**Palm-sized FPV racing quadcopter: product brief**

**Who it is for**
- Teenagers and beginners who race indoors and see the course through a live picture on their phone.
- Toy chains list it for a season and reopen the price every year. It must be a cheap product, with room to take cost out later.
- Each chain wants its own body colour. A colour change must not disturb the rest of the craft, and the user can make it without tools.

**Volume**
- 100,000 a year.

**Size and mass**
- Within 160 × 160 × 40 mm, spinning blades included.
- At most 60 g, ready to fly.

**Flight**
- 0.11 h of hover on one charge.
- Rated 3.7 V, and 12.6 W in hover.
- Full lift at least 1.4 times the weight.
- Control and live picture out to 40 m, in the 2.4 GHz band.
- The pilot can tell the front end in a dim room.

**Knocks and repair**
- A bump into a wall at 1 m/s, from any side, must not bring the wall to the blades.
- After a 1 m fall onto a hard floor it flies again, with at most a user-replaceable part changed.
- The user changes parts that break in crashes by hand or with one small screwdriver.

**Must fit**
- Our existing 3.7 V charging leads. The pack therefore ends in a two-pole JST RCY plug, 5.1 mm wide with contacts 2.5 mm apart.
- A microSD card (11 × 15 × 1 mm) for recordings.
- Pack and card are both changed without tools.

**Environment**
- Dry rooms and calm, dry weather, 5 to 35 °C.

**Open**
- Choice of processes and suppliers.

The designer's answer:

**1. What the brief means in numbers**

I aim for 49.6 g, so each rotor lifts 12.4 g in hover. Hovering for 0.11 h at 12.6 W takes 1.39 Wh. A 1 m fall brings 0.0496 × 9.81 × 1 = 0.49 J, and a 1 m/s bump 25 mJ. Stopped within 1 mm, the fall gives 490 N on average, against 0.2 N of thrust on each arm.

**2. Rotor size: between the width limit and the battery**

The propellers are 55 mm across, on a square with a 113.5 mm diagonal, so neighbouring axes are 80.3 mm apart.
- 75 mm propellers on this square, with the same guard clearance, make the craft 165 mm wide. That breaks the 160 mm limit.
- 40 mm propellers need 55/40 times the rotor power at equal efficiency: 11.1 W becomes 15.3 W, and the total, with 1.5 W for the electronics, 16.8 W. A 1.67 Wh cell then lasts 0.10 h, which is too short.

**3. Direct drive by brushed motors**

Each propeller presses onto the 1 mm shaft of a 7 × 20 mm coreless motor. I estimate 0.05 mN m of torque per gram of lift. Hover then takes 0.62 mN m against 0.7 rated, and a 20 g burst takes the full 1.0 mN m peak. Brushless motors would last longer, but each needs a three-phase bridge of six switches, where a brushed motor needs one. At this price the brushed motor wins.

**4. A hollow frame in two shells**

Two ABS shells with 1 mm walls meet at 14.8 mm above the floor. They form a front bar, a waist and two swept rear arms. Full thrust bends the longer, rear arms by only 0.2 N × 27 mm = 5 N mm, so flight loads don't size it.

The alternative is a circuit board that is also the frame. To reach all four motors it needs a blank some 87 mm square, about six times the 26 × 47 mm rectangle of the flight board.

The motors stand in sockets of the lower shell, whose ribs reach 0.03 mm into the can. Towers of the upper shell slip over them and leave 0.2 mm of end play, so the shells close on each other and not on the motors. Windows in sockets and towers let air reach the cans.

**5. Battery on the deck**

The cell is 20 × 53 × 6 mm, 3.7 V and 450 mAh. Inside the shells there is only 5.7 mm between floor and ceiling, so it lies on the deck under the canopy. Its middle is 9 mm behind the rotor centre, against the camera 39 mm ahead.

It slides in from the tail and drops ahead of a 1.2 mm catch. One foam pad presses it back with 60 mm² × 50 kPa = 3 N, another down with about 4 N. The open tail bares 12 mm of its sides for finger and thumb.

**6. A canopy that carries the colour**

Of the mouldings, only the canopy is coloured. It slides forward under two hooks, and two barbs spring into eyes. A barb must move in 1.7 mm to leave its eye. With the battery in, both walls together have only 1.2 mm, so the battery locks the canopy.

**7. Guards where the arms end**

Four equal PA6 guards each cover about 50° to both sides of their arm's direction. Full rings would add 0.4 g each, 1.65 g in all. The rim runs outside the blades' circle and the spokes pass below it, so a guard comes off outward with the propeller in place. One screw holds it.

The price of one common guard is at the nose. The front bar points sideways, so its guards do too, and the front blade tips stand 2 mm ahead of them.

**8. Two boards, not one**

Together the boards cover about 1,780 mm². As one board 26 mm wide that is 68 mm long, but only 51 mm is free between camera pod and power socket. So the flight board stands on four posts in the lower shell, and the video board lies in a belly cover. The cover's rear notch is 12.2 mm wide for the 11 mm card.

The video antenna lies outside, under the cover. The control aerial is a 30 mm wire, a quarter wave, inside the plastic shell. Four lamps shine through the front bar.

**9. Leads**

- The pack's RCY plug enters a socket in the tail. There is no switch: pulling the plug cuts everything.
- Motor leads run up a channel in each socket and along the hollow arm, wedged by pins. Their plugs are rated 2 A and carry 1.6 A at full throttle.
- A jammed rotor draws up to 3.4 A. The firmware cuts it off after 0.2 s, but not if the program hangs. So each motor's shunt must get a comparator that opens the switch by itself after 0.3 s above 2 A, and holds it open until the plug is pulled. At low throttle a jam stays below 2 A; there a watchdog must reset the hung controller, and pull-downs on the gates open all four switches. None of these is in the model yet.
- The camera's flex is long enough to be latched with the belly cover held aside.

**Making**

- Shells, belly cover, canopy and camera pod: injection-moulded ABS. At 100,000 a year the moulds pay. Socket windows, canopy eyes and antenna bridges are formed where steel shuts on steel at 3°, so they need no slides.
- Guards and propellers: injection-moulded PA6, for toughness.
- Boards: FR4, 0.8 mm, machine-placed and reflowed.
- Pads and sticker: die-cut foam and PET.
- Bought: motors, cell, camera, antenna, connectors, and twenty 1.4 mm thread-forming screws in three lengths.

**Assembly**

1. Press the motors into the lower shell, one turning sense on each diagonal.
2. Close the pod round the camera and lay it in the nose.
3. Fit the flight board with its power socket, then the light strips. Press in the plugs and wedge the leads.
4. Put on the upper shell and drive eight screws from below.
5. Push the antenna under its bridges, solder its lead to the video board, lay the board in, plug flex and link, and screw on the belly cover.
6. Fit the guards, then the propellers.
7. Slide on the canopy, then the battery. Plug in, hover, apply the sticker.

In service, propellers are meant to pull off by hand and a guard needs one screw.

**Check against the brief**

| Target | Verdict |
|---|---|
| 160 × 160 × 40 mm | Met: 145 × 139 × 33.4 mm, blades included |
| 60 g | Met: 49.6 g |
| 0.11 h hover | To be tested; 0.45 Ah / 3.4 A = 0.13 h |
| 3.7 V, 12.6 W | 3.7 V met; power to be tested, 3.4 A × 3.7 V = 12.6 W |
| Lift 1.4 × weight | To be tested; 80 / 49.6 = 1.6, with the motors at their peak torque |
| 40 m range | To be tested |
| Front end visible | Lamps fitted; to be tested in a dim room |
| Wall bump at 1 m/s | **Missed** |
| 1 m fall | To be tested; how much of the 0.49 J an arm can take before it breaks has to be worked out first |
| Repair by the user | Guard met, one screw; propeller pull, estimated at 20 to 35 N, to be tested |
| Charging lead | Met: two-pole RCY plug, 5.1 mm wide, contacts 2.5 mm apart |
| Pack and card without tools | Neither needs tools; pack to be tested by hand, as lifting its end over the catch squeezes the foam beyond its 4 N; card to be tested with a fingertip |
| Colour change | To be tested: it needs no tools, but a pinch of about 10 N must free the canopy |
| 5 to 35 °C, dry | To be tested; the shells are vented, not sealed |
| Cheap product | Not costed; parts, moulds and assembly must be priced before release, and the room for later savings with them |

**Weak spots, and what must change**

- The guards are light fenders. From the side, a wall must push the rim in 4.85 mm to reach the blades. At an estimated 0.32 N/mm, one guard absorbs 3.8 mJ by then, the energy of 0.4 m/s. Straight ahead, the front blades touch first. Each rim must reach 90° to both sides, and each guard must be at least 2 × 30 mJ / (4.85 mm)² = 2.6 N/mm stiff, for a craft of the full 60 g. Its section has to be worked out, with spokes that don't bend into the blades; it adds mass and passes harder knocks to the arm.
- The RCY plug is rated 3 A. It carries 3.4 A in hover and 6.8 A for the seconds of a full climb, so its warming must be measured. The pack must keep this plug for charging and get a second one for flight, rated for at least 6.8 A. This costs mass and room in the tail, where the idle charging plug must be held clear of the blades.
- The overcurrent trip, still to be added, lets a jammed coil warm by an estimated 16 K × 0.3 / 0.2 = 24 K. Its delay has to be tested against the coil's real warming.

The model below still has the short, soft guards and the single plug, and lacks the comparators, watchdog and pull-downs. I won't release it until all of this is changed. Hover already takes the full 12.6 W, so the mass that the changes add must come off elsewhere.

design.py (build123d, millimetres) builds the pieces and their assembly, and ends with product, the parts list, where each made piece names the folder of its shop programs. Its other words: bodies: what moves as one, the first standing still; joins: how the copies of a body hold; joints: a tree, each at 0 in the pose drawn; flexible: thin and springy; cables: drawn only; order: each copy with the way it comes from, and how far; show: about six seconds of the product at work; yearly: how many are made in a year; spec: the ratings, loads, sizes and flows of such a product; drives: what moves each axis; balances: it walks, flies, swims or balances. Part 1 of 2:

FILE: design.py
"""Palm-sized FPV racing quadcopter with a K frame. It stands on its feet, nose toward -y."""

import functools
from math import asin, cos, radians, sin, sqrt, tan

from build123d import *


# Rotor square
DIAGONAL = 113.5
REACH = DIAGONAL / 2 / sqrt(2)  # from the middle to each motor, in x and in y
SWEEP = 24  # of the rear arms
ROTORS = ("front left", "front right", "rear right", "rear left")
STATIONS = [Location((REACH, -REACH, 0), 0), Location((-REACH, -REACH, 0), 180),  # +x of a station points out along its arm
            Location((-REACH, REACH, 0), 180 - SWEEP), Location((REACH, REACH, 0), SWEEP)]
BLADE_ANGLES = (88, 87, 64, 116)

# Frame shells
BELLY, SEAM, DECK = 11, 14.8, 18.7  # heights of the underside, the joint and the top
WALL = 1
RIB = 1
DRAFT = 1.5
SHUT_OFF = 3  # draft where one half of a mould shuts on the other
PLAY = 0.1  # on each side, between mouldings
GRIP = 0.1  # by which a crush rib or a bridge stands into what it holds
ARM_W, WAIST_W = 10.3, 30.6
FRONT_BLEND, REAR_BLEND = 9.5, 8.5
BELLY_CHAMFER, DECK_CHAMFER = 1.5, 2
BAR_FRONT = -REACH - ARM_W / 2
REAR_Y, TAIL_Y = 35.3, 40.2
TAIL_ROOT_W, TAIL_W, TAIL_RISE = 21.2, 12.2, 1.1
KEEL_W, KEEL_L = 1.2, 2.2  # the small rib under the plug's mouth
DRUM_D, LOBE_AT, LOBE_R, LOBE_FLANK, LOBE_BLEND = 13.6, 6.2, 2.2, 42, 3
VENT_L, VENT_W, VENT_PITCH = 3.9, 1.2, 2.8
VENT_OUTER_X, VENT_INNER_X, VENT_FRONT_Y, VENT_REAR_Y = 10, 3.5, -35.2, 21.6
TAIL_VENT_X, TAIL_VENT_Y, TAIL_VENT_L, TAIL_VENT_W = 2.4, 27.6, 4.8, 1.6
DECK_VENT_X, DECK_VENT_Y, DECK_VENT_L, DECK_VENT_W = 4.5, -26.6, 6.5, 1.6  # under the canopy's nose
LIGHT_SLOT_X, LIGHT_SLOT_L, LIGHT_SLOT_W = (17, 32), 4.2, 1.7
BAY_W, BAY_L = 18.4, 30.4  # opening behind the belly cover
LIP_Y, LIP_L, LIP_H = (-7, 3), 1.2, 0.8  # locating lips at the waist
CLIP_D, CLIP_GAP, CLIP_BESIDE = 1.2, 1, 3.8  # pins that wedge each pair of leads, on both sides of an arm's screw
LIGHT_CLIP = Location((13.8, -35.6, 0), 45)  # two more for the leads of each light strip

# Screws and bosses
SCREW_D, HEAD_D, HEAD_H = 1.4, 2.3, 0.8
RECESS_L, RECESS_W, RECESS_DEPTH = 1.5, 0.45, 0.65
SHELL_SCREW_L, BOARD_SCREW_L, GUARD_SCREW_L = 5, 4, 8
WELL_D, CLEAR_D, PILOT_D = 2.5, 1.6, 1.1
PIN_TAPER = 0.025  # a core pin's draft, on the radius at each end
SCREW_SEAT, GUARD_SCREW_SEAT = 12.2, 13.6  # heights at which the heads bear
BOSS_D, CUP_D, BOSS_JOINT = 2.9, 4.3, 13.1  # each upper boss stands on a cup of the lower shell or on an ear of the belly cover
LOCATOR_D, LOCATOR_H = 5.1, 0.6  # the cups in the rear arms have a rim that locates the shells
PILOT_TOP = DECK - 0.6
FRONT_SCREW_IN, REAR_SCREW_IN = 12.2, 15.2  # along the arm from the motor
NOSE_SCREW_X, TAIL_SCREW = 9.5, (6, 35.8)
REAR_SCREW = (REACH - REAR_SCREW_IN * cos(radians(SWEEP)), REACH - REAR_SCREW_IN * sin(radians(SWEEP)))
SHELL_SCREWS = [(side * x, y) for side in (1, -1) for x, y in ((REACH - FRONT_SCREW_IN, -REACH), (NOSE_SCREW_X, -REACH), TAIL_SCREW, REAR_SCREW)]

# Motor, a coreless 7 x 20 with a shaft of 1
MOTOR_D, MOTOR_L, SHAFT_D, SHAFT_OUT = 7, 20, 1, 5
MOTOR_FOOT = 5.8  # its brush cap stands on the socket's floor
MOTOR_Z = MOTOR_FOOT + MOTOR_L
END_PLAY = 0.2  # over the motor, so that the shells close on each other
GROOVE_W, CRIMP_W = 1.8, 0.8  # the groove across the brush cap, and the notches that crimp the can to it
CAN_WALL, CAP_H, NOSE_D, NOSE_H = 0.3, 0.9, 2.5, 0.5
BUSH_D, BUSH_L, SLEEVE_L, MAGNET_D = 1.9, 2, 14.5, 5.2
COIL_D, COIL_WALL, COIL_L, COMMUTATOR_D, SHAFT_IN = 6.1, 0.3, 14, 1.6, 18.5

# Motor sockets, feet and towers
SOCKET_Z, WINDOW_TOP, SOCKET_POST = 4.9, 10, 2.1
SOCKET_D, SOCKET_ROOT_D, TOWER_D, TOWER_ROOT_D = 9.1, 9.3, 8.6, 9.5
BULGE_AT, BULGE_D = 2, 7  # hollow, for the motor's leads
FOOT = [(0, 1.7, 1.2), (3.2, 2.9, 1.7), (SOCKET_Z, 3.2, 1.9)]  # height, length and thickness of each of the three ribs
FOOT_BLEND = 0.35
CRUSH_W, CRUSH_L = 0.6, 3  # seat for the 7 mm can, with a rib on each post of the socket
CAN_GRIP = 0.03  # by which each of these ribs stands into the can: a light push fit that the posts take up by springing
CLOCK_W, CLOCK_H = 1.5, 0.6  # key for the brush cap's groove
TOWER_Z, TOWER_POST = 26.9, 3.2
TOWER_HOLE, SEAT_D, SEAT_MOUTH_D = 3.4, 7.1, 7.3  # the tower slips over the can

# Propellers
PROP_D, HUB_D, HUB_H, HUB_Z = 55, 4.3, 5.7, 27.4
SPRUE_D = 1.4  # a flat on the hub's crown, where the sprue is clipped
HUB_BORE, HUB_FLATS = 1.1, 0.96  # three flats in the bore grip the 1 mm shaft, and let go at a pull of 20 to 35 N
HUB_BORE_L = MOTOR_Z + SHAFT_OUT - HUB_Z  # the shaft's end is the stop that keeps the hub off the tower
CHORDS = [(1.2, 3.4), (4, 5), (7, 6.3), (10, 7.1), (16, 7.7), (20, 7.2), (24, 5.5), (26.5, 3.1)]  # radius, chord in plan
TWIST = [(1, 2, 24), (8, 2.1, 19), (15, 2.1, 14), (22, 2.2, 10), (29, 2.2, 7)]  # radius, height over the hub's foot, blade angle
BLADE_T, EDGE_T, CAMBER, BLADE_SPAN = 0.65, 0.35, 0.4, 9

# Guards
GUARD_R, GUARD_TOP, RIM_H, GUARD_T, SPOKE_ANGLE = 32.35, 33.4, 2.1, 1.2, 51
COLLAR_H, COLLAR_INSET, COLLAR_END = 2.1, 0.3, 1.2  # it covers the arm's end, from 1.2 outboard of the motor's axis
SPOKE_UNDER = [(8.5, DECK), (16, 19.9), (22, 21.8), (27, 24.3), (30.8, 27.6)]  # radius, height
SPOKE_OVER = [(7, DECK + COLLAR_H), (16, 22), (22, 23.9), (27, 26.5), (29.8, 29.3)]
KNOB_TOP, KNOB_R, GUARD_BLEND = 22.8, 1.8, 1
LUG_L = 0.8  # two lugs reach down into the deck, beside the tower's outer post

# Camera and its pod
POD_Y, POD_D, POD_W, POD_BAND, POD_SIDE_D = -38.8, 16.9, 13.5, 8.2, 13
RING_D, RING_OUT = 11, 9.5
LENS_D, LENS_MOUTH, LENS_EYE, LENS_HOOD_L = 8.6, 6.1, 2.6, 2.6
LENS_FRONT = PLAY - RING_OUT
LENS_CROWN, LENS_DEPTHS = 0.5, (1, 1.4, 1.8)  # the front glass: its edge, its seat and its back, from the hood's mouth
LENS_RIM_D, BARREL_D, SENSOR_W, SENSOR_L, SENSOR_Y = 4, 7, 8.5, 4.5, -1  # M7 lens on its sensor holder
TAB_Y, TAB_L, TAB_H, TAB_OUT, PIN_D, PIN_H = 3, 3, 1.5, 8, 1, 0.8
PIN_X = (TAB_OUT + POD_W / 2 - WALL) / 2
PIN_HOLE = 0.92
RIBBON_W = 6  # the camera's flex, which widens to 12.5 at its contacts
RIBBON_SLOT_W, RIBBON_SLOT = RIBBON_W + 1, 1

# Belly cover and antenna
COVER_Y, COVER_Z = -2, 7.3
COVER_W, COVER_L, COVER_FLOOR_W, COVER_FLOOR_L = 25.4, 41.2, 23.4, 36.2
COVER_LAND = 0.8  # upright edge at the rim, in place of a feather edge
COVER_SCREW_X, COVER_SCREW_Y, EAR_D = 11.6, 18, 4.3
COVER_SCREWS = [(i * COVER_SCREW_X, COVER_Y + j * COVER_SCREW_Y) for i in (1, -1) for j in (1, -1)]
GRID_D, GRID_X, GRID_Y, GRID_FIRST = 1.2, 2, 2.1, -18.3
GRID_ROWS = [(2, 5)] * 2 + [(3, 5)] * 2 + [(1, 5)] * 4 + [(1, 3)] + [(0, 0)] * 2 + [(1, 5)] * 3 + [(0, 5)] * 2  # open columns, from the middle out
PORT_X, PORT_Y, PORT_W, PORT_L = 8.1, 0.4, 2, 5
CARD_SLOT_W, CARD_SLOT_Y = 12.2, 15.4  # for a microSD card, 11 wide
BRIDGE_Y, BRIDGE_L, BRIDGE_T, SLIT_L, SLIT_W = (-13.2, 1.8), 2, 0.9, 7.4, 0.5
SLEEVE_D, SLEEVE_FRONT, SLEEVE_REAR, SLEEVE_TIP_D, SLEEVE_TAPER = 3.5, -19, 8.3, 2.6, 5
ANTENNA_Z = COVER_Z - SLEEVE_D / 2
WHIP_D, WHIP_L, WHIP_ANGLE = 0.7, 27, 26.5
COAX_D, COAX_HOLE, COAX_HOLE_W, COAX_HOLE_L = 0.8, (2.8, -17), 1.6, 2.6
STICKER_D, STICKER_T, STICKER_AT = 10.3, 0.1, (10.6, 25.3)

# Canopy and battery
CANOPY_W, CANOPY_TOP, CANOPY_ROOF_W, CANOPY_SHOULDER, CANOPY_BLEND = 23.2, 30.3, 14, 26.5, 2
CANOPY_NOSE, CANOPY_CREST, CANOPY_FALL, CANOPY_TAIL_R = -31, -12, 12, 600  # side profile
CANOPY_END, CANOPY_END_W, FORK_W, FORK_L = 43.9, 11.2, 6.8, 4.5
CANOPY_TAPER, SKIRT_END, SKIRT_KNEE, SKIRT_TOP, SKIRT_BLEND = 22, 16, 23, 24.6, 8  # the open tail leaves 12 of the battery's flanks bare for finger and thumb
CANOPY_VENT_Y, CANOPY_VENT_W, CANOPY_VENT_L = (-22.3, -15), 2.5, 2.2
BROW = [(9.4, 28.1), (11.7, 27.4), (11.7, 26), (9.4, 27.8)]  # section of the scoop on each shoulder
BROW_Y, BROW_L = -6, 14
PEG_OUT, PEG_H, EYE_T, EYE_H = 13.4, 1, 0.9, 2.5
PEG_Y, PEG_L, HOOK_LEG, BARB_Y, BARB_L, BARB_TIP, EYE_LEG = -15, 1.8, 2.4, 12.5, 3.2, 0.9, 1.3  # front pegs under hooks, rear barbs in eyes
TAIL_RIB_Y, TAIL_RIB_Z = (7, 31, 38), 26.9  # start, knee and end of the two ribs that guide the battery
CELL_W, CELL_L, CELL_T, CELL_EDGE, CELL_TAPE = 20, 53, 6, 1.5, 3  # pouch cell 602050 with its taped end; the bay takes it square-edged and swollen by 10%
CELL_END = 35.5  # at the tail, within a fingertip's reach
CELL_Y = CELL_END - CELL_L / 2
STOP_W, STOP_H, STOP_RUN = 13, 5, 2.7  # the wall ahead of the battery, and its gussets
CATCH_H, CATCH_RUN = 1.2, 3  # the upright catch behind it, and its ramps
# Both battery pads are EVA sponge that presses with 50 kPa at a quarter's squeeze: 4 N from above and 3 N from ahead
CELL_PAD_W, CELL_PAD_L, CELL_PAD_H, CELL_PAD_RAMP, CELL_PAD_HEEL = 6, 22, 6.3, 9, 2.5  # squeezed by 27%
CELL_PAD_Y = TAIL_RIB_Y[0] + RIB
NOSE_PAD, NOSE_PAD_FITTED, PAD_CORNER = (12, STOP_H, 3), 2.2, 1
STOP_Y = CELL_END - CELL_L - NOSE_PAD_FITTED

# Battery connector, JST RCY
PLUG_W, PLUG_H, PLUG_L, PLUG_END, POLE_PITCH = 5.1, 2.6, 14, 45, 2.5
KEY, GRIP_L = 0.7, 0.8  # the two bevelled edges that key the plug, and its finger grip
INLET_W, INLET_H, INLET_L, CONTACT_W, CONTACT_L = 6.6, 3.7, 18, 0.65, 5.5
PLUG_FIT = 0.01  # by which a socket grips its plug
INLET_END = TAIL_Y - WALL - PLAY
CRADLE_Y = (23.8, 31.8)

# Boards
BOARD_T, BOARD_HOLE = 0.8, 1.6
FLIGHT_Z, FLIGHT_W, FLIGHT_L, FLIGHT_TONGUE_W, FLIGHT_FRONT, FLIGHT_REAR = 14.4, 26, 30.6, 19, -27.5, 19.6
FLIGHT_TOP = FLIGHT_Z + BOARD_T
FLIGHT_NOTCH_W, FLIGHT_NOTCH_Y = 6, 16.2  # for the supply leads
POST_D = 3.3
FLIGHT_SCREWS = [(i * 11, COVER_Y + j * 9.5) for i in (1, -1) for j in (1, -1)]
MOTOR_SOCKET_X, SOCKET_ROW = 6.6, {-1: -24.2, 1: 16.3}  # front and rear
MOTOR_SOCKETS = [(side * MOTOR_SOCKET_X, SOCKET_ROW[end], 90 + 90 * end) for side, end in ((1, -1), (-1, -1), (-1, 1), (1, 1))]  # x, y, turn
ACH_PITCH, ACH_CHEEK, ACH_L, ACH_H, ACH_MOUTH = 1.2, 0.9, 4.3, 1.4, -2.3  # JST ACH: the plug is pressed in from above, and its leads leave level
ACH_WALL, ACH_PLUG_H, ACH_KEY = 0.4, 1.1, 0.6
SUPPLY_PADS = [(POLE_PITCH / 2, 14.4), (-POLE_PITCH / 2, 14.4)]
LINK_PADS = [(4.4 + 1.6 * k, -14.9) for k in range(4)]
AERIAL_PAD = (-10.5, -5.5)
BAROMETER_AT, BAROMETER_PAD = (8.6, -2), (6, 6, 2.5)  # open-cell foam, stuck to the deck: its dry face lies on the sensor's port
VIDEO_Z, VIDEO_W, VIDEO_L, VIDEO_CORNER = BELLY - BOARD_T, 20.8, 33, 1.2
VIDEO_EAR_X, VIDEO_EAR_Y = (5.7, 8), 16.3  # two ears carry the mouth of the card socket
LEDGE_Y, LEDGE_W, LEDGE_T, VIDEO_STOP_X = (-13.2, 0, 11), 0.7, 1.2, 8.9
RIBBON_SOCKET_Y, RIBBON_FOLD_Y = -13.2, 4
LINK_AT, LINK_PITCH, LINK_SIZE = (-4.5, 9.4), 0.8, (5.4, 2.7, 1.75)  # JST SUR, 4 poles
LINK_PLUG_W, LINK_PLUG_H, LINK_PLUG_OUT = 4.2, 1.15, 0.7
CARD_SOCKET_Y, LAMP_AT = 7.45, (-8.7, 11.1)  # push-push: the card's end stands 1.8 into the cover's notch, and springs out by 4
STRIP_L, STRIP_H, STRIP_X, STRIP_Y, LED_PITCH = 20, 4, 24.8, -42.5, 15.8
STRIP_PADS = [(-4.6, 0), (-2.8, 0)]

# Leads
POWER_D = 1.5
LEAD_D, RIBBON_T = 0.5, 0.2

LOW = (Align.CENTER, Align.CENTER, Align.MIN)
HIGH = (Align.CENTER, Align.CENTER, Align.MAX)


def lean(height, draft=DRAFT):
    """What the draft takes off over a height."""
    return abs(height) * tan(radians(draft))


def both_sides(points):
    points = list(points)
    return [(side * x, *rest) for side in (1, -1) for x, *rest in points]


def level(z):
    return Plane.XY.offset(z)


def skin_z(side, inset=0):
    """Height of the outer face of the upper (1) or lower (-1) shell, or of a face that lies inset inside it."""
    return (DECK if side > 0 else BELLY) - side * inset


# ---- Frame: the bodies from which both shells are cut

def frame_plan(z, inset):
    """The front bar, the waist and the swept rear arms."""
    arm, waist, rear = ARM_W / 2 - inset, WAIST_W / 2 - inset, REAR_Y - inset
    across = Vector(sin(radians(SWEEP)), -cos(radians(SWEEP))) * arm
    ahead, behind = Vector(REACH, REACH) + across, Vector(REACH, REACH) - across
    armpit = ahead.Y - (ahead.X - waist) * tan(radians(SWEEP))
    half = [(REACH, -REACH - arm), (REACH, -REACH + arm), (waist, -REACH + arm), (waist, armpit), (ahead.X, ahead.Y),
            (behind.X, behind.Y), (behind.X - (behind.Y - rear) / tan(radians(SWEEP)), rear)]
    with BuildSketch(level(z)) as plan:
        Polygon(*half, *[(-x, y) for x, y in reversed(half)], align=None)
        for y, radius in ((-REACH + arm, FRONT_BLEND), (armpit, REAR_BLEND)):
            fillet([v for v in plan.vertices() if abs(abs(v.X) - waist) + abs(v.Y - y) < 0.01], radius + inset)
    return plan.sketch


def tail_plan(z, inset):
    flare = (TAIL_ROOT_W - TAIL_W) / 2 / (TAIL_Y - REAR_Y)
    half = [(TAIL_W / 2 + (TAIL_Y - y) * flare - inset * sqrt(1 + flare ** 2), y) for y in (REAR_Y - 4, TAIL_Y - inset)]
    with BuildSketch(level(z)) as plan:
        Polygon(*half, *[(-x, y) for x, y in reversed(half)], align=None)
    return plan.sketch


def drum_plan(z, inset):
    """The round end of an arm, with its screw lobe."""
    apex = LOBE_AT + (LOBE_R - inset) / sin(radians(LOBE_FLANK))
    root = DRUM_D / 4
    with BuildSketch(level(z)) as plan:
        Polygon((root, -(apex - root) * tan(radians(LOBE_FLANK))), (apex, 0), (root, (apex - root) * tan(radians(LOBE_FLANK))), align=None)
        fillet(plan.vertices().sort_by(Axis.X)[-1], LOBE_R - inset)
        Rectangle(2 * DRUM_D, DRUM_D / 2 + 1, mode=Mode.INTERSECT)
        Circle(DRUM_D / 2 - inset)
        fillet([v for v in plan.vertices() if v.X > 0 and abs(v.center().length - DRUM_D / 2 + inset) < 0.01], LOBE_BLEND + inset)
    return plan.sketch


@functools.cache
def hull(side, inset=0):
    """The solid body of one shell, or, with an inset, the room inside it."""
    face = skin_z(side, inset)
    bevel = DECK_CHAMFER if side > 0 else BELLY_CHAMFER
    crease = REAR_Y - bevel - lean(skin_z(side) - SEAM)
    bevel -= inset * (2 - sqrt(2))
    with BuildPart() as tail:
        loft([tail_plan(SEAM, inset), tail_plan(face, inset + lean(face - SEAM))], ruled=True)
        with BuildSketch(Plane.YZ):
            Polygon((crease, face), (TAIL_Y, face - side * TAIL_RISE), (TAIL_Y, face + side), (crease, face + side), align=None)
        extrude(amount=TAIL_ROOT_W, both=True, mode=Mode.SUBTRACT)
    with BuildPart() as drum:
        if inset:
            with Locations((0, 0, (SEAM + face) / 2)):
                Cone(*(DRUM_D / 2 - inset, DRUM_D / 2 - inset - lean(face - SEAM))[::side], abs(face - SEAM))
            with Locations((LOBE_AT, 0, (SEAM + face) / 2)):
                Cone(*(LOBE_R - PLAY, LOBE_R)[::side], abs(face - SEAM) + 1, mode=Mode.SUBTRACT)
        else:
            loft([drum_plan(SEAM, 0), drum_plan(face, lean(face - SEAM))], ruled=True)
    with BuildPart() as body:
        loft([frame_plan(SEAM, inset), frame_plan(face - side * bevel, inset + lean(face - SEAM) / 2),
              frame_plan(face, inset + lean(face - SEAM) + bevel)], ruled=True)
        add(tail.part)
        with Locations(*STATIONS):
            add(drum.part)
    return body.part


def pod_profile(grow):
    """Half the section of the camera pod's barrel, about the x axis."""
    band, flank, top, edge = POD_BAND / 2 + grow / 3, POD_W / 2 + grow, POD_D / 2 + grow, POD_SIDE_D / 2 + grow / 2
    with BuildSketch() as profile:
        with BuildLine():
            Polyline((0, top), (0, 0), (flank, 0), (flank - lean(edge), edge))
            RadiusArc((flank - lean(edge), edge), (band, top), -POD_D / 2)
            Line((band, top), (0, top))
        make_face()
        mirror(about=Plane.YZ)
    return profile.sketch


@functools.cache
def seam_openings():
    """What both shells give up at their seam: the pod's nest, the light slots and the plug's mouth."""
    with BuildPart() as nest:
        revolve(pod_profile(PLAY), Axis.X)
        with Locations((0, TAB_Y)):
            Box(2 * (TAB_OUT + PLAY), TAB_L + 2 * PLAY, 2 * TAB_H + PLAY)
        with Locations((0, -2 * PLAY)):
            Box(POD_W + 3 * PLAY, POD_D / 2, POD_D + 1, align=(Align.CENTER, Align.MAX, Align.CENTER))
    with BuildPart() as openings:
        with Locations((0, POD_Y, SEAM)):
            add(nest.part)
        with BuildSketch(Plane.XZ.offset(-BAR_FRONT)):
            with Locations(*both_sides((x, SEAM) for x in LIGHT_SLOT_X)):
                SlotOverall(LIGHT_SLOT_L, LIGHT_SLOT_W)
        extrude(amount=WALL + 2 * PLAY, both=True)
        with Locations((0, TAIL_Y, SEAM)):
            Box(PLUG_W + 3 * PLAY, 3 * WALL, PLUG_H + 3 * PLAY)
    return openings.part


@functools.cache
def inner_ribs(side):
    """Ribs that both shells carry: the nose walls, the light strips' slots and the power socket's cradle."""
    root = skin_z(side, WALL / 2)
    stand = LOW if side < 0 else HIGH
    with BuildPart() as ribs:
        with Locations(*both_sides([(POD_W / 2 + 1.5 * PLAY + WALL / 2, POD_Y - 0.5, root)])):
            Box(WALL, POD_SIDE_D, abs(SEAM - root), align=stand)
        with Locations(*both_sides((STRIP_X + end * STRIP_L / 2, STRIP_Y - BOARD_T, root) for end in (1, -1))):
            Box(2 * WALL, 3.4, abs(SEAM - root) - LIGHT_SLOT_W / 2 - 3 * PLAY, align=stand)
        with Locations(*both_sides([(STRIP_X, STRIP_Y - BOARD_T / 2, SEAM)])):
            Box(STRIP_L + 3 * PLAY, BOARD_T + 2 * PLAY, STRIP_H + 3 * PLAY, mode=Mode.SUBTRACT)
        with Locations(*[(0, y, root) for y in (*CRADLE_Y, INLET_END - INLET_L - RIB / 2 - PLAY)]):
            Box(INLET_W + 2 * WALL, RIB, abs(SEAM - root) - WALL, align=stand)
        with Locations((0, INLET_END - INLET_L / 2, SEAM)):
            Box(INLET_W + 2 * PLAY, INLET_L + 2 * PLAY, INLET_H + PLAY, mode=Mode.SUBTRACT)
        add(hull(side, WALL / 2), mode=Mode.INTERSECT)
    return ribs.part


def gap_plan(z, post, angles):
    """The sectors between posts that stand 120 degrees apart."""
    apex = post / 2 / sin(radians(60))
    with BuildSketch(level(z)) as plan:
        with Locations(*[Rot(0, 0, angle) for angle in angles]):
            Polygon((apex, 0), *[(apex + MOTOR_D * cos(radians(a)), MOTOR_D * sin(radians(a))) for a in (-60, 0, 60)], align=None)
    return plan.sketch


def foot_plan(z, length, thickness):
    with BuildSketch(level(z)) as plan:
        with PolarLocations(0, 3):
            Rectangle(length, thickness, align=(Align.MIN, Align.CENTER))
        fillet(plan.vertices(), FOOT_BLEND)
    return plan.sketch


@functools.cache
def socket_bore():
    """The seat of the motor's rear end, with its key and ribs, and the channel for its leads."""
    depth = BELLY + WALL + PLAY - MOTOR_FOOT
    channel, grip, wall = BULGE_D / 2 - WALL, MOTOR_D / 2 - CAN_GRIP, MOTOR_D / 2 + 1.5 * PLAY
    with BuildPart() as bore:
        with Locations((0, 0, MOTOR_FOOT)):
            Cone(MOTOR_D / 2 + 0.8 * PLAY, wall, depth, align=LOW)
        with Locations((-BULGE_AT, 0, MOTOR_FOOT)):
            Cone(channel, channel + lean(depth), depth, align=LOW)
        with Locations((0, 0, BELLY + WALL - 0.3)):
            Cone(MOTOR_D / 2 + PLAY, MOTOR_D / 2 + 0.6, 0.5, align=LOW)  # lead-in
        for angle in (0, 120, 240):
            with BuildSketch(Plane.XZ.rotated((0, 0, angle))):
                Polygon((wall, MOTOR_FOOT), (wall, BELLY), (grip, MOTOR_FOOT + CAP_H + CRUSH_L), (grip, MOTOR_FOOT), align=None)
            extrude(amount=CRUSH_W / 2, both=True, mode=Mode.SUBTRACT)
        with BuildSketch(Plane.YZ.offset(wall)) as key:
            with Locations((0, MOTOR_FOOT)):
                Rectangle(CLOCK_W, CLOCK_H, align=(Align.CENTER, Align.MIN))
            chamfer(key.vertices().group_by(Axis.Y)[-1], CLOCK_H / 2)
        extrude(amount=-MOTOR_D / 3, mode=Mode.SUBTRACT)
    return bore.part


@functools.cache
def socket_windows():
    with BuildPart() as windows:
        for angle in (60, -60):
            loft([gap_plan(SOCKET_Z, SOCKET_POST, [angle]), gap_plan(WINDOW_TOP, SOCKET_POST + 2 * lean(WINDOW_TOP - SOCKET_Z, SHUT_OFF), [angle])], ruled=True)
    return windows.part


@functools.cache
def motor_cup():
    """The windowed cup under an arm's end, with its three-ribbed foot."""
    with BuildPart() as socket:
        with Locations((0, 0, SOCKET_Z)):
            Cone(SOCKET_D / 2, SOCKET_ROOT_D / 2, BELLY - SOCKET_Z, align=LOW)
        with Locations((-BULGE_AT, 0, SOCKET_Z)):
            Cone(BULGE_D / 2, BULGE_D / 2 + lean(BELLY - SOCKET_Z), BELLY - SOCKET_Z, align=LOW)
        add(socket_windows(), mode=Mode.SUBTRACT)
        loft([foot_plan(*row) for row in FOOT], ruled=True)
    return socket.part


ARMS = {-1: (STATIONS[0], FRONT_SCREW_IN), 1: (STATIONS[3], REAR_SCREW_IN)}  # front and rear, on the +x side
LEAD_LANE = ARM_W / 2 - WALL - CLIP_GAP / 2 - PLAY / 2  # from the arm's middle; the leads lie along the wall that faces the waist


def clip_places():
    places = [station * Pos(-screw + step, -end * (LEAD_LANE - (CLIP_GAP + CLIP_D) / 2)) for end, (station, screw) in ARMS.items() for step in (CLIP_BESIDE, -CLIP_BESIDE)]
    places += [LIGHT_CLIP * Pos(side * (CLIP_GAP + CLIP_D) / 2, 0) for side in (1, -1)]
    return both_sides((place.position.X, place.position.Y, BELLY + WALL / 2) for place in places)


@functools.cache
def screw_wells():
    """The wells in the lower shell in which the screw heads lie."""
    with BuildPart() as wells:
        for seat, places in ((SCREW_SEAT, SHELL_SCREWS), (GUARD_SCREW_SEAT, [station * Pos(LOBE_AT, 0) for station in STATIONS])):
            with Locations(*places), Locations((0, 0, seat)):
                Cone(WELL_D / 2 + PIN_TAPER, WELL_D / 2 - PIN_TAPER, seat - BELLY + PLAY, align=HIGH)
    return wells.part


def make_lower_shell():
    floor = BELLY + WALL
    with BuildPart() as shell:
        add(hull(-1))
        add(hull(-1, WALL), mode=Mode.SUBTRACT)
        add(inner_ribs(-1))
        with BuildPart() as cups:
            with Locations(*[(x, y, BELLY) for x, y in SHELL_SCREWS]):
                Cone(CUP_D / 2 + lean(BOSS_JOINT - BELLY), CUP_D / 2, BOSS_JOINT - BELLY, align=LOW)
            with Locations(*both_sides([(*REAR_SCREW, BELLY)])):
                Cone(LOCATOR_D / 2 + lean(BOSS_JOINT - BELLY), LOCATOR_D / 2, BOSS_JOINT + LOCATOR_H - BELLY, align=LOW)
            add(hull(-1, WALL / 2), mode=Mode.INTERSECT)
        with Locations(*clip_places()):
            Cone(CLIP_D / 2 + PLAY / 2, CLIP_D / 2 - PLAY, SEAM - BELLY - WALL / 2, align=LOW)
        with Locations(*[(x, y, FLIGHT_Z) for x, y in FLIGHT_SCREWS]):
            Cone(POST_D / 2 + lean(FLIGHT_Z - floor), POST_D / 2, FLIGHT_Z - floor, align=HIGH)
            Cone(PILOT_D / 2 - PIN_TAPER, PILOT_D / 2 + PIN_TAPER, FLIGHT_Z - BELLY, align=HIGH, mode=Mode.SUBTRACT)
            Cone(PILOT_D / 2, PILOT_D / 2 + 0.2, 0.3, align=HIGH, mode=Mode.SUBTRACT)
        with Locations((0, TAIL_Y - PLAY, BELLY + TAIL_RISE + 0.2)):
            Cylinder(KEEL_W / 2, KEEL_L, rotation=(90, 0, 0), align=LOW)
        with Locations(*STATIONS):
            add(motor_cup())
            add(socket_bore(), mode=Mode.SUBTRACT)
        add(seam_openings(), mode=Mode.SUBTRACT)
        add(screw_wells(), mode=Mode.SUBTRACT)
        with Locations(*both_sides([(*REAR_SCREW, BOSS_JOINT)])):
            Cone(BOSS_D / 2 + PLAY, BOSS_D / 2 + 2 * PLAY, LOCATOR_H, align=LOW, mode=Mode.SUBTRACT)
        with BuildSketch(level(BELLY)):
            with Locations(*SHELL_SCREWS, *[station * Pos(LOBE_AT, 0) for station in STATIONS]):
                Circle(CLEAR_D / 2)
            with Locations(*COVER_SCREWS):
                Circle(EAR_D / 2 + PLAY)
        extrude(amount=SEAM - BELLY, mode=Mode.SUBTRACT)
        with BuildSketch(level(BELLY)):
            outer = [(VENT_OUTER_X, first + k * VENT_PITCH) for first in (VENT_FRONT_Y, VENT_REAR_Y) for k in range(4)]
            inner = [(VENT_INNER_X, y) for y in (VENT_FRONT_Y + 2 * VENT_PITCH, VENT_FRONT_Y + 3 * VENT_PITCH, VENT_REAR_Y)]
            with Locations(*both_sides(outer + inner)):
                SlotOverall(VENT_L, VENT_W)
            with Locations(*both_sides([(TAIL_VENT_X, TAIL_VENT_Y)])):
                RectangleRounded(TAIL_VENT_W, TAIL_VENT_L, 0.5)
            with Locations((0, COVER_Y)):
                RectangleRounded(BAY_W, BAY_L, 1)
        extrude(amount=floor - BELLY, mode=Mode.SUBTRACT)
    return shell.part


@functools.cache
def tower_room():
    """The motor's seat and the three windows of a tower, which open through the deck."""
    foot, head = DECK - WALL - PLAY, MOTOR_Z + END_PLAY
    taper = (TOWER_ROOT_D - TOWER_D) / 2 / (TOWER_Z - DECK)
    with BuildPart() as room:
        for angle in (60, 180, 300):
            loft([gap_plan(foot, TOWER_POST - lean(head - foot), [angle]), gap_plan(head, TOWER_POST, [angle])], ruled=True)
        with Locations((0, 0, foot)):
            Cone(TOWER_ROOT_D / 2 + taper * (DECK - foot), TOWER_D / 2, TOWER_Z - foot, align=LOW, mode=Mode.INTERSECT)
        with BuildSketch(Plane.XZ):
            Polygon((0, foot), (SEAT_MOUTH_D / 2 + 0.5, foot), (SEAT_MOUTH_D / 2, foot + 0.5), (SEAT_D / 2, head), (0, head), align=None)
        revolve(axis=Axis.Z)
    return room.part


EYE_X = CANOPY_W / 2 + PLAY + EYE_T / 2
CATCHES = [(PEG_Y, PEG_L + 4 * PLAY, HOOK_LEG, 0), (BARB_Y, BARB_L + 4 * PLAY, EYE_LEG, EYE_LEG)]  # place, window, front and rear leg of the hooks and the eyes


@functools.cache
def eye_openings():
    """The hooks and eyes for the canopy open downward through the deck."""
    with BuildPart() as openings:
        for y, window, *_ in CATCHES:
            with BuildSketch(level(DECK + PEG_H + 1.5 * PLAY)), Locations(*both_sides([(EYE_X, y)])):
                Rectangle(EYE_T, window)
            extrude(amount=-PEG_H - 2 * WALL, taper=-SHUT_OFF)
    return openings.part


def battery_wall(face, way, root, height, run):
    """A wall across the deck with an upright face toward the battery, a rounded top and three gussets at its back."""
    top, back = DECK + height, face + way * WALL
    with BuildPart() as wall:
        with BuildSketch(Plane.YZ) as section:
            Polygon(*[(face, root), (back + way * lean(top - root), root), (back, top), (face + way * lean(top - root), top)][::way], align=None)
            fillet(section.vertices().group_by(Axis.Y)[-1], 0.3)
        extrude(amount=STOP_W / 2, both=True)
        for x in (-STOP_W / 2 + 1.5 * RIB, 0, STOP_W / 2 - 1.5 * RIB):
            with BuildSketch(Plane.YZ.offset(x)):
                Polygon(*[(back - way * 0.3, root), (back + way * run, root), (back - way * 0.3, top)][::way], align=None)
            extrude(amount=RIB / 2, both=True)
    return wall.part


def make_upper_shell():
    ceiling = DECK - WALL
    with BuildPart() as shell:
        add(hull(1))
        add(hull(1, WALL), mode=Mode.SUBTRACT)
        add(inner_ribs(1))
        add(battery_wall(STOP_Y, -1, DECK, STOP_H, STOP_RUN))
        add(battery_wall(CELL_END, 1, DECK - TAIL_RISE, CATCH_H, CATCH_RUN))  # the battery's end is lifted over this catch, against the pad
        for x, y in SHELL_SCREWS + COVER_SCREWS:
            sunk = TAIL_RISE / 3 if y > REAR_Y else 0
            height = DECK - WALL / 2 - sunk - BOSS_JOINT
            with Locations((x, y, BOSS_JOINT)):
                Cone(BOSS_D / 2, BOSS_D / 2 + lean(height), height, align=LOW)
                Cone(PILOT_D / 2 + PIN_TAPER, PILOT_D / 2 - PIN_TAPER, PILOT_TOP - sunk - BOSS_JOINT, align=LOW, mode=Mode.SUBTRACT)
                Cone(PILOT_D / 2 + 0.2, PILOT_D / 2, 0.3, align=LOW, mode=Mode.SUBTRACT)
        inside = WAIST_W / 2 - WALL
        for side in (1, -1):
            for y in LIP_Y:
                with BuildSketch(Plane.XZ.offset(-y)):
                    Polygon(*[(side * x, z) for x, z in (
                        (inside - RIB, SEAM - LIP_H), (inside - 0.3, SEAM - LIP_H), (inside - PLAY, SEAM - LIP_H / 2), (inside - PLAY, SEAM),
                        (inside + WALL / 2, SEAM), (inside + WALL / 2, DECK - DECK_CHAMFER), (inside - RIB - PLAY, ceiling))], align=None)
                extrude(amount=LIP_L / 2, both=True)
        with Locations(*STATIONS):
            with Locations((0, 0, DECK)):
                Cone(TOWER_ROOT_D / 2, TOWER_D / 2, TOWER_Z - DECK, align=LOW)
            add(tower_room(), mode=Mode.SUBTRACT)
            with Locations((0, 0, TOWER_Z)):
                Cylinder(TOWER_HOLE / 2, WALL, align=HIGH, mode=Mode.SUBTRACT)
            with Locations((LOBE_AT, 0, DECK)):
                Cone(CLEAR_D / 2 + 2 * PIN_TAPER, CLEAR_D / 2, DECK - SEAM, align=HIGH, mode=Mode.SUBTRACT)
        add(seam_openings(), mode=Mode.SUBTRACT)
        for y, window, front_leg, rear_leg in CATCHES:
            with Locations(*both_sides([(EYE_X, y + (rear_leg - front_leg) / 2, DECK)])):
                Box(EYE_T, front_leg + window + rear_leg, EYE_H, align=LOW)
        add(eye_openings(), mode=Mode.SUBTRACT)
        with BuildSketch(level(DECK)):
            with Locations((0, DECK_VENT_Y)), GridLocations(2 * DECK_VENT_X, VENT_PITCH, 2, 2):
                SlotOverall(DECK_VENT_L, DECK_VENT_W)
        extrude(amount=-WALL, mode=Mode.SUBTRACT)
    return shell.part


# ---- Belly cover

def corner_plan(z, radius, side, end):
    """The nook that a corner of the cover leaves for its screw."""
    with BuildSketch(level(z)) as plan:
        with Locations((side * (COVER_SCREW_X + 4), COVER_Y + end * (COVER_SCREW_Y + 4))):
            RectangleRounded(8 + 2 * radius, 8 + 2 * radius, radius)
    return plan.sketch


@functools.cache
def cover_body(inset=0):
    depth = BELLY - COVER_LAND - COVER_Z
    flare_x, flare_y = (COVER_W - COVER_FLOOR_W) / 2 / depth, (COVER_L - COVER_FLOOR_L) / 2 / depth
    with BuildPart() as body:
        for z, below in ((COVER_Z + inset, depth - inset), (BELLY - COVER_LAND, 0), (BELLY, -lean(COVER_LAND))):
            with BuildSketch(level(z)), Locations((0, COVER_Y)):
                Rectangle(COVER_W - 2 * (flare_x * below + inset * sqrt(1 + flare_x ** 2)), COVER_L - 2 * (flare_y * below + inset * sqrt(1 + flare_y ** 2)))
        loft(ruled=True)
        nook = WELL_D / 2 + PLAY + inset
        for side in (1, -1):
            for end in (1, -1):
                loft([corner_plan(COVER_Z, nook + lean(depth), side, end), corner_plan(BELLY, nook, side, end)], ruled=True, mode=Mode.SUBTRACT)
    return body.part


def arch(radius, top):
    """Section of a bridge over the antenna, or of the way through it."""
    with BuildSketch(Plane.XZ) as section:
        with Locations((0, ANTENNA_Z)):
            Circle(radius)
            Rectangle(2 * radius, top - ANTENNA_Z, align=(Align.CENTER, Align.MIN))
    return section.sketch


@functools.cache
def bridge_openings():
    """The way under each bridge, which opens through the floor and widens toward it."""
    crown, floor = ANTENNA_Z - SLEEVE_D / 2, COVER_Z + WALL
    with BuildPart() as openings:
        with BuildSketch(Plane.YZ), Locations(*[(y, floor) for y in BRIDGE_Y]):
            Trapezoid(BRIDGE_L + 2 * lean(floor - crown, SHUT_OFF), floor - crown, 90 - SHUT_OFF, rotation=180, align=(Align.CENTER, Align.MIN))
        extrude(amount=SLEEVE_D, both=True)
        extrude(arch(SLEEVE_D / 2 - GRIP, floor), COVER_L / 2, both=True, mode=Mode.INTERSECT)
    return openings.part


@functools.cache
def ear_wells():
    with BuildPart() as wells:
        with Locations(*[(x, y, BELLY) for x, y in COVER_SCREWS]):
            Cone(WELL_D / 2 + PIN_TAPER, WELL_D / 2 - PIN_TAPER, SCREW_SEAT - BELLY, align=LOW)
    return wells.part


def make_belly_cover():
    floor = COVER_Z + WALL
    with BuildPart() as cover:
        add(cover_body())
        add(cover_body(WALL), mode=Mode.SUBTRACT)
        with BuildPart():  # ledges and stops for the video board
            with Locations(*both_sides((VIDEO_W / 2 - LEDGE_W + 2, COVER_Y + y, floor) for y in LEDGE_Y)):
                Box(4, LEDGE_T, BELLY - floor, align=LOW)
            with Locations(*both_sides((VIDEO_STOP_X, COVER_Y + end * (VIDEO_L / 2 + 2 + 2 * PLAY), floor) for end in (1, -1))):
                Box(LEDGE_T, 4, BELLY - floor, align=LOW)
            with Locations((0, COVER_Y, VIDEO_Z)):
                Box(VIDEO_W + 4 * PLAY, VIDEO_L, BOARD_T, align=LOW, mode=Mode.SUBTRACT)
            add(cover_body(WALL / 2), mode=Mode.INTERSECT)
        with Locations(*[(x, y, BELLY) for x, y in COVER_SCREWS]):
            Cone(EAR_D / 2, EAR_D / 2 - lean(BOSS_JOINT - BELLY), BOSS_JOINT - BELLY, align=LOW)
            Cylinder(CLEAR_D / 2, BOSS_JOINT - BELLY, align=LOW, mode=Mode.SUBTRACT)
        add(ear_wells(), mode=Mode.SUBTRACT)
        for y in BRIDGE_Y:
            extrude(arch(SLEEVE_D / 2 + BRIDGE_T, COVER_Z).moved(Pos(0, y)), BRIDGE_L / 2, both=True)
        add(bridge_openings(), mode=Mode.SUBTRACT)
        with BuildSketch(level(COVER_Z)):
            with Locations(*both_sides(((column + 0.5) * GRID_X, GRID_FIRST + row * GRID_Y) for row, columns in enumerate(GRID_ROWS) for column in range(*columns))):
                Circle(GRID_D / 2)
            with Locations(*both_sides([(PORT_X, PORT_Y)])):
                Rectangle(PORT_W, PORT_L)
            with Locations(*[(0, y + end * (BRIDGE_L + SLIT_W) / 2) for y in BRIDGE_Y for end in (1, -1)]):
                Rectangle(SLIT_L, SLIT_W)
            with Locations(COAX_HOLE):
                SlotOverall(COAX_HOLE_L, COAX_HOLE_W, rotation=90)
        extrude(amount=WALL, mode=Mode.SUBTRACT)
        with BuildSketch(level(COVER_Z)), Locations((0, CARD_SLOT_Y)):
            Rectangle(CARD_SLOT_W, COVER_L / 4, align=(Align.CENTER, Align.MIN))
        extrude(amount=BELLY - COVER_Z, taper=-DRAFT, mode=Mode.SUBTRACT)
    return cover.part


# ---- Canopy

NOSE_R = ((CANOPY_CREST - CANOPY_NOSE) ** 2 + (CANOPY_TOP - DECK) ** 2) / 2 / (CANOPY_TOP - DECK)


def canopy_side(x, drop):
    """The side view of the canopy at x, where it lies drop under the roof's line."""
    nose, tail, top = NOSE_R - drop, CANOPY_TAIL_R - drop, CANOPY_TOP - drop
    start = (CANOPY_CREST - nose * sin(radians(70)), CANOPY_TOP - NOSE_R + nose * cos(radians(70)))
    sweep = asin((CANOPY_END + 4 - CANOPY_FALL) / CANOPY_TAIL_R)
    end = (CANOPY_FALL + tail * sin(sweep), CANOPY_TOP - CANOPY_TAIL_R + tail * cos(sweep))
    with BuildSketch(Plane.YZ.offset(x)) as side:
        with BuildLine():
            RadiusArc(start, (CANOPY_CREST, top), nose)
            Line((CANOPY_CREST, top), (CANOPY_FALL, top))
            RadiusArc((CANOPY_FALL, top), end, tail)
            Polyline(end, (end[0], BELLY), (start[0], BELLY), start)
        make_face()
    return side.sketch


def canopy_plan(z, inset, tapered):
    half = CANOPY_W / 2 - inset - lean(z - DECK)
    back = lean(z - DECK)
    tail = [(half, CANOPY_TAPER - back), (half - WALL - 2 * PLAY, CANOPY_TAPER - back), (CANOPY_END_W / 2 - back, CANOPY_END - back),
            (FORK_W / 2 + back, CANOPY_END - back), (FORK_W / 4 + back, CANOPY_END - FORK_L - back)]
    rim = [(half, CANOPY_NOSE - 2)] + (tail if tapered else [(half, CANOPY_END + 2)])
    with BuildSketch(level(z)) as plan:
        Polygon(*rim, *[(-x, y) for x, y in reversed(rim)], align=None)
        if tapered:
            fillet([v for v in plan.vertices() if abs(abs(v.X) - tail[1][0]) < 0.01], 1.4)
    return plan.sketch


@functools.cache
def canopy_body(inset=0):
    """Flat roof and bevelled shoulders that run down over the nose."""
    fall = (CANOPY_TOP - CANOPY_SHOULDER) / ((CANOPY_W - CANOPY_ROOF_W) / 2)
    roof = CANOPY_ROOF_W / 2 - inset * (sqrt(1 + fall ** 2) - 1) / fall
    edge = CANOPY_W / 2 + 0.5
    low = inset + (edge - roof) * fall
    with BuildPart() as body:
        loft([canopy_side(-edge, low), canopy_side(-roof, inset), canopy_side(roof, inset), canopy_side(edge, low)], ruled=True)
        fillet([e for e in body.edges() if abs(abs(e.center().X) - roof) < 0.01 and e.center().Z > DECK and e.bounding_box().size.Y > 1], CANOPY_BLEND - inset)
        if not inset:
            for side in (1, -1):
                with BuildSketch(Plane.XZ.offset(-BROW_Y)):
                    Polygon(*[(side * x, z) for x, z in BROW], align=None)
                with BuildSketch(Plane.XZ.offset(-BROW_Y - BROW_L)):
                    Polygon(*[(side * x, z - 1.2) for x, z in BROW], align=None)
                loft(ruled=True)
        loft([canopy_plan(DECK, inset, not inset), canopy_plan(CANOPY_TOP + 1, inset, not inset)], ruled=True, mode=Mode.INTERSECT)
    return body.part


def skirt_cut():
    with BuildSketch(Plane.YZ) as cut:
        Polygon((SKIRT_END, DECK), (CANOPY_END + 2, DECK), (CANOPY_END + 2, SKIRT_TOP), (SKIRT_KNEE, SKIRT_TOP), align=None)
        fillet(cut.vertices().group_by(Axis.Y)[-1].sort_by(Axis.X)[0], SKIRT_BLEND)
    return cut.sketch


def make_canopy():
    """Slid forward, its front pegs go under the hooks and its barbs spring into the eyes. With the battery out, a pinch of 10 N frees it."""
    root, foot = CANOPY_W / 2 - WALL, CANOPY_W / 2 + PLAY
    with BuildPart() as canopy:
        add(canopy_body())
        with BuildSketch(level(DECK)):
            Polygon((root, BARB_Y - BARB_L / 2), (foot, BARB_Y - BARB_L / 2), (PEG_OUT, BARB_Y + BARB_L / 2 - BARB_TIP), (PEG_OUT, BARB_Y + BARB_L / 2),
                    (root, BARB_Y + BARB_L / 2), align=None)
            with Locations(((root + PEG_OUT) / 2, PEG_Y)):
                Rectangle(PEG_OUT - root, PEG_L)
            mirror(about=Plane.YZ)
        extrude(amount=PEG_H)
        chamfer([e for e in canopy.edges().filter_by(Axis.X) if abs(e.center().Y - PEG_Y + PEG_L / 2) + abs(e.center().Z - DECK - PEG_H) < 0.01], 0.3)  # lead-in
        add(canopy_body(WALL), mode=Mode.SUBTRACT)
        with BuildPart():  # ribs that stiffen the tail, guide the battery in and fence its pad
            start, knee, end = TAIL_RIB_Y
            with BuildSketch(Plane.YZ):
                Polygon((start, CANOPY_TOP), (start, TAIL_RIB_Z), (knee, TAIL_RIB_Z), (end + WALL, CANOPY_TOP - WALL), (end + WALL, CANOPY_TOP), align=None)
            extrude(amount=CELL_PAD_W / 2 + RIB, both=True)
            with Locations((0, CELL_PAD_Y, CANOPY_TOP)):
                Box(CELL_PAD_W, CANOPY_END, CANOPY_TOP, align=(Align.CENTER, Align.MIN, Align.MAX), mode=Mode.SUBTRACT)
            with Locations((0, CELL_PAD_Y + CELL_PAD_L + RIB / 2, TAIL_RIB_Z)):
                Box(CELL_PAD_W, RIB, CANOPY_TOP - TAIL_RIB_Z, align=LOW)
            add(canopy_body(WALL / 2), mode=Mode.INTERSECT)
            add(canopy_body(), mode=Mode.INTERSECT)
        extrude(skirt_cut(), CANOPY_W, both=True, mode=Mode.SUBTRACT)
        with BuildSketch(level(DECK)), Locations(*[(0, y) for y in CANOPY_VENT_Y]):
            Rectangle(CANOPY_VENT_W, CANOPY_VENT_L)
        extrude(amount=CANOPY_TOP - DECK, mode=Mode.SUBTRACT)
    return canopy.part


# ---- Camera pod: two like halves about the barrel's middle

def make_pod_half():
    with BuildPart() as half:
        revolve(pod_profile(0), Axis.X)
        with BuildSketch(Plane.XZ):
            Circle(RING_D / 2)
        extrude(amount=RING_OUT)
        chamfer(half.faces().sort_by(Axis.Y)[0].edges(), 0.3)
        with Locations((0, TAB_Y)):
            Box(2 * TAB_OUT, TAB_L, 2 * TAB_H)
            with GridLocations(0, TAB_L - CRUSH_W, 1, 2):  # crush ribs, on which the nose screws draw the shells
                Box(2 * TAB_OUT, CRUSH_W, 2 * TAB_H + PLAY + GRIP)
        with BuildPart(mode=Mode.SUBTRACT):
            revolve(pod_profile(-WALL), Axis.X)
            with Locations(*both_sides([(SENSOR_W / 3, SENSOR_Y, BARREL_D / 2 - 0.4)])):  # ribs that take the sensor holder
                Box(RIB, SENSOR_L + 2 * (RIB + PLAY), POD_D, align=LOW, mode=Mode.SUBTRACT)
            with Locations((0, SENSOR_Y)):
                Box(SENSOR_W, SENSOR_L + 2 * PLAY, SENSOR_W)
        with BuildSketch(Plane.XZ.offset(RING_OUT)):
            Circle(LENS_D / 2 + PLAY)
        extrude(amount=-LENS_HOOD_L - 1, mode=Mode.SUBTRACT)
        with Locations((0, POD_D / 2)):
            Box(RIBBON_SLOT_W, 4 * WALL, RIBBON_SLOT, mode=Mode.SUBTRACT)
        split(bisect_by=Plane.XY)
        with Locations((PIN_X, TAB_Y)):
            Cylinder(PIN_D / 2, PIN_H, align=HIGH)
        chamfer(half.edges().group_by(Axis.Z)[0], 0.15)  # lead-in
        with Locations((-PIN_X, TAB_Y)):
            Cylinder(PIN_HOLE / 2, PIN_H + 2 * PLAY, align=LOW, mode=Mode.SUBTRACT)
    return half.part

# ---- Guard and propellers

def make_guard():
    """A light, springy fender. Its collar straddles the tower's outer post, two lugs key it in the deck, and one screw changes it."""
    post, can, window = TOWER_ROOT_D / 2 + PLAY, MOTOR_D / 2 + 1.5 * PLAY, TOWER_ROOT_D / 2 - PLAY / 2
    rim_z, rim_angle = GUARD_TOP - RIM_H, SPOKE_ANGLE - 0.8
    with BuildPart() as guard:
        loft([drum_plan(DECK, COLLAR_INSET), drum_plan(DECK + COLLAR_H, COLLAR_INSET + lean(COLLAR_H))], ruled=True)
        with Locations((0, 0, DECK)):
            Cone(window - PLAY, window, LUG_L, align=HIGH)
        with BuildPart():  # the screw's boss
            with BuildSketch(level(DECK)), Locations((LOBE_AT, 0)):
                Circle(BOSS_D / 2)
                Rectangle(LOBE_AT - can, BOSS_D, align=(Align.MAX, Align.CENTER))
            extrude(amount=KNOB_TOP - DECK, taper=1)
            with BuildSketch(Plane.XZ) as back:
                Polygon((0, DECK), (LOBE_AT + BOSS_D / 2, DECK), (LOBE_AT + BOSS_D / 2, KNOB_TOP), (0, KNOB_TOP), align=None)
                fillet(back.vertices().group_by(Axis.Y)[-1].sort_by(Axis.X)[-1], KNOB_R)
            extrude(amount=BOSS_D, both=True, mode=Mode.INTERSECT)
        with BuildSketch(level(DECK - LUG_L)):  # room for the post and the motor
            Circle(post)
            Rectangle(2 * DRUM_D, TOWER_POST, mode=Mode.INTERSECT)
            Circle(can)
            with Locations((COLLAR_END, 0)):
                Rectangle(DRUM_D, DRUM_D, align=(Align.MAX, Align.CENTER))
        extrude(amount=TOWER_Z - DECK, mode=Mode.SUBTRACT)
        with Locations((LOBE_AT, 0, DECK)):
            Cone(PILOT_D / 2 + PIN_TAPER, PILOT_D / 2 - PIN_TAPER, GUARD_SCREW_SEAT + GUARD_SCREW_L + 0.5 - DECK, align=LOW, mode=Mode.SUBTRACT)
            Cone(PILOT_D / 2 + 0.2, PILOT_D / 2, 0.3, align=LOW, mode=Mode.SUBTRACT)
        with BuildPart():  # one spoke, and its mirror image
            plane = Plane.XZ.rotated((0, 0, SPOKE_ANGLE))
            with BuildSketch(plane):
                with BuildLine():
                    Spline(*SPOKE_UNDER, tangents=[(1, 0.05), (1, 1.15)])
                    Polyline(SPOKE_UNDER[-1], (GUARD_R - PLAY / 2, rim_z), (GUARD_R - PLAY / 2, GUARD_TOP), (GUARD_R - GUARD_T - PLAY, GUARD_TOP), SPOKE_OVER[-1])
                    Spline(*SPOKE_OVER, tangents=[(1, 0.05), (1, 1.3)])
                    Polyline(SPOKE_OVER[0], (post, DECK + COLLAR_H), (post, DECK), SPOKE_UNDER[0])
                make_face()
            spoke = extrude(amount=GUARD_T / 2, both=True)
            fillet(spoke.edges().group_by(Axis.Z)[-1].sort_by(Axis.X)[0], GUARD_BLEND)
            mirror(about=Plane.XZ)
        with BuildSketch(Plane.XZ.rotated((0, 0, -rim_angle))):
            with Locations((GUARD_R - GUARD_T / 2, GUARD_TOP - RIM_H / 2)):
                Rectangle(GUARD_T, RIM_H)
        revolve(axis=Axis.Z, revolution_arc=2 * rim_angle)
    return guard.part


def blade_line(height, angle, lift, crown):
    """Trailing edge, middle and leading edge of a cambered line across the blade."""
    rise = BLADE_SPAN / 2 * tan(radians(angle))
    return [(-BLADE_SPAN / 2, height - rise - CAMBER + lift), (0, height + crown), (BLADE_SPAN / 2, height + rise - CAMBER + lift)]


def make_propeller_ccw():
    with BuildPart() as blade:
        for radius, height, angle in TWIST:
            back, face = blade_line(height, angle, EDGE_T / 2, BLADE_T / 2), blade_line(height, angle, -EDGE_T / 2, -BLADE_T / 2)
            with BuildSketch(Plane.YZ.offset(radius)):
                with BuildLine():
                    Spline(*back)
                    Line(back[-1], face[-1])
                    Spline(*reversed(face))
                    Line(face[0], back[0])
                make_face()
        loft()
        with BuildSketch(level(-HUB_H)):
            with BuildLine():
                outline = Spline(*[(r, -chord / 2) for r, chord in CHORDS], (PROP_D / 2, 0), *[(r, chord / 2) for r, chord in reversed(CHORDS)])
                Line(outline @ 1, outline @ 0)
            make_face()
        extrude(amount=2 * HUB_H, mode=Mode.INTERSECT)
    with BuildPart() as propeller:
        with BuildSketch(Plane.XZ):
            with BuildLine():
                Polyline((SPRUE_D / 2, HUB_H), (0, HUB_H), (0, 0.7), (HUB_BORE / 2 + 0.15, 0), (HUB_D / 2 - 0.05, 0), (HUB_D / 2, TWIST[0][1]), (HUB_D / 2 - 0.03, HUB_H - HUB_D / 2))
                TangentArc((HUB_D / 2 - 0.03, HUB_H - HUB_D / 2), (SPRUE_D / 2, HUB_H), tangent=(-0.02, 1))
            make_face()
        revolve(axis=Axis.Z)
        with PolarLocations(0, 2):
            add(blade.part)
        with BuildSketch():
            RegularPolygon(HUB_FLATS / 2, 3, major_radius=False)
            Circle(HUB_BORE / 2, mode=Mode.INTERSECT)
        extrude(amount=HUB_BORE_L, mode=Mode.SUBTRACT)
    return propeller.part


def make_propeller_cw():
    with BuildPart() as propeller:
        add(make_propeller_ccw())
        mirror(about=Plane.XZ, mode=Mode.REPLACE)
    return propeller.part


# ---- Boards and pads

def flight_outline():
    with BuildSketch() as outline:
        with Locations((0, COVER_Y)):
            Rectangle(FLIGHT_W, FLIGHT_L)
        with Locations((0, (FLIGHT_FRONT + FLIGHT_REAR) / 2)):
            Rectangle(FLIGHT_TONGUE_W, FLIGHT_REAR - FLIGHT_FRONT)
        with Locations((0, FLIGHT_REAR)):
            Rectangle(FLIGHT_NOTCH_W, 2 * (FLIGHT_REAR - FLIGHT_NOTCH_Y), mode=Mode.SUBTRACT)
        fillet(outline.vertices(), 1)
    return outline.sketch


def make_flight_board():
    with BuildPart() as board:
        extrude(flight_outline(), BOARD_T)
        with Locations(*FLIGHT_SCREWS):
            Hole(BOARD_HOLE / 2)
    return board.part


def video_outline():
    with BuildSketch() as outline:
        with Locations((0, COVER_Y)):
            Rectangle(VIDEO_W, VIDEO_L)
        chamfer(outline.vertices(), VIDEO_CORNER)
        with Locations(*both_sides([(sum(VIDEO_EAR_X) / 2, VIDEO_EAR_Y)])):
            Rectangle(VIDEO_EAR_X[1] - VIDEO_EAR_X[0], VIDEO_L / 4, align=(Align.CENTER, Align.MAX))
        fillet([v for v in outline.vertices() if v.Y > 0 and abs(v.X) < VIDEO_EAR_X[1] + PLAY], 0.5)
    return outline.sketch


def make_video_board():
    with BuildPart() as board:
        extrude(video_outline(), BOARD_T)
    return board.part


def strip_outline():
    with BuildSketch() as outline:
        Rectangle(STRIP_L, STRIP_H)
    return outline.sketch


def make_light_strip():
    with BuildPart() as board:
        extrude(strip_outline(), BOARD_T)
    return board.part


def foam_pad(width, length, thickness):
    with BuildPart() as pad:
        with BuildSketch():
            RectangleRounded(width, length, PAD_CORNER)
        extrude(amount=thickness)
    return pad.part


def make_barometer_pad():
    return foam_pad(*BAROMETER_PAD)


def make_nose_pad():
    return foam_pad(*NOSE_PAD)


CELL_PAD_OUTLINE = [(0, 0), (CELL_PAD_L, 0), (CELL_PAD_L, CELL_PAD_HEEL), (CELL_PAD_L - CELL_PAD_RAMP, CELL_PAD_H), (0, CELL_PAD_H)]


def make_battery_pad():
    """Cut to its side view, so that the battery's nose meets a ramp."""
    with BuildPart() as pad:
        with BuildSketch() as outline:
            Polygon(*CELL_PAD_OUTLINE, align=None)
            fillet(outline.vertices(), PAD_CORNER / 2)
        extrude(amount=CELL_PAD_W)
    return pad.part


def make_sticker():
    with BuildPart() as sticker:
        Cylinder(STICKER_D / 2, STICKER_T, align=LOW)
    return sticker.part


# ---- Bought parts

def make_motor_can():
    """Drawn can with the sleeve that carries magnet and bushes; the front face lies on z = 0."""
    with BuildPart() as can:
        Cylinder(MOTOR_D / 2, MOTOR_L - CAP_H, align=HIGH)
        fillet(can.edges().group_by(Axis.Z)[-1], 0.4)
        with Locations((0, 0, -NOSE_H)):
            Cylinder(MOTOR_D / 2 - CAN_WALL, MOTOR_L, align=HIGH, mode=Mode.SUBTRACT)
        with Locations((0, 0, NOSE_H)):
            Cylinder(NOSE_D / 2, SLEEVE_L + NOSE_H, align=HIGH)
            Hole(BUSH_D / 2)
        with Locations((0, 0, CAP_H - MOTOR_L)), PolarLocations(MOTOR_D / 2, 3, 60):
            Box(4 * CAN_WALL, CRIMP_W, CRIMP_W, align=LOW, mode=Mode.SUBTRACT)
    return can.part


def make_motor_magnet():
    with BuildPart() as magnet:
        with Locations((0, 0, -NOSE_H)):
            Cylinder(MAGNET_D / 2, SLEEVE_L - NOSE_H, align=HIGH)
            Hole(NOSE_D / 2)
    return magnet.part


def make_motor_bushes():
    with BuildPart() as bushes:
        with Locations((0, 0, NOSE_H)):
            Cylinder(BUSH_D / 2, SLEEVE_L + NOSE_H, align=HIGH)
            Hole(SHAFT_D / 2 + 0.02)
        with Locations((0, 0, NOSE_H - BUSH_L)):
            Cylinder(SHAFT_D / 2 + 0.2, SLEEVE_L + NOSE_H - 2 * BUSH_L, align=HIGH, mode=Mode.SUBTRACT)
    return bushes.part


def make_motor_cap():
    """Brush cap, with the groove in which the leads leave to one side."""
    with BuildPart() as cap:
        with Locations((0, 0, -MOTOR_L)):
            Cylinder(MOTOR_D / 2 - 0.05, CAP_H, align=LOW)
            Cylinder(MOTOR_D / 2 - CAN_WALL, 3.2, align=LOW)
            Box(MOTOR_D, GROOVE_W, CAP_H, align=LOW, mode=Mode.SUBTRACT)
        with Locations((0, 0, -SHAFT_IN - 0.03)):
            Cylinder(MAGNET_D / 2 - 0.2, 3, align=LOW, mode=Mode.SUBTRACT)
        with Locations(*[(0, side * (COMMUTATOR_D / 2 + 0.13), 1 - SHAFT_IN) for side in (1, -1)]):
            Box(MAGNET_D, 0.2, 0.3)  # brushes
    return cap.part


def make_motor_shaft():
    with BuildPart() as shaft:
        with Locations((0, 0, SHAFT_OUT)):
            Cylinder(SHAFT_D / 2, SHAFT_OUT + SHAFT_IN, align=HIGH)
        chamfer(shaft.edges().group_by(Axis.Z)[-1], 0.1)
    return shaft.part
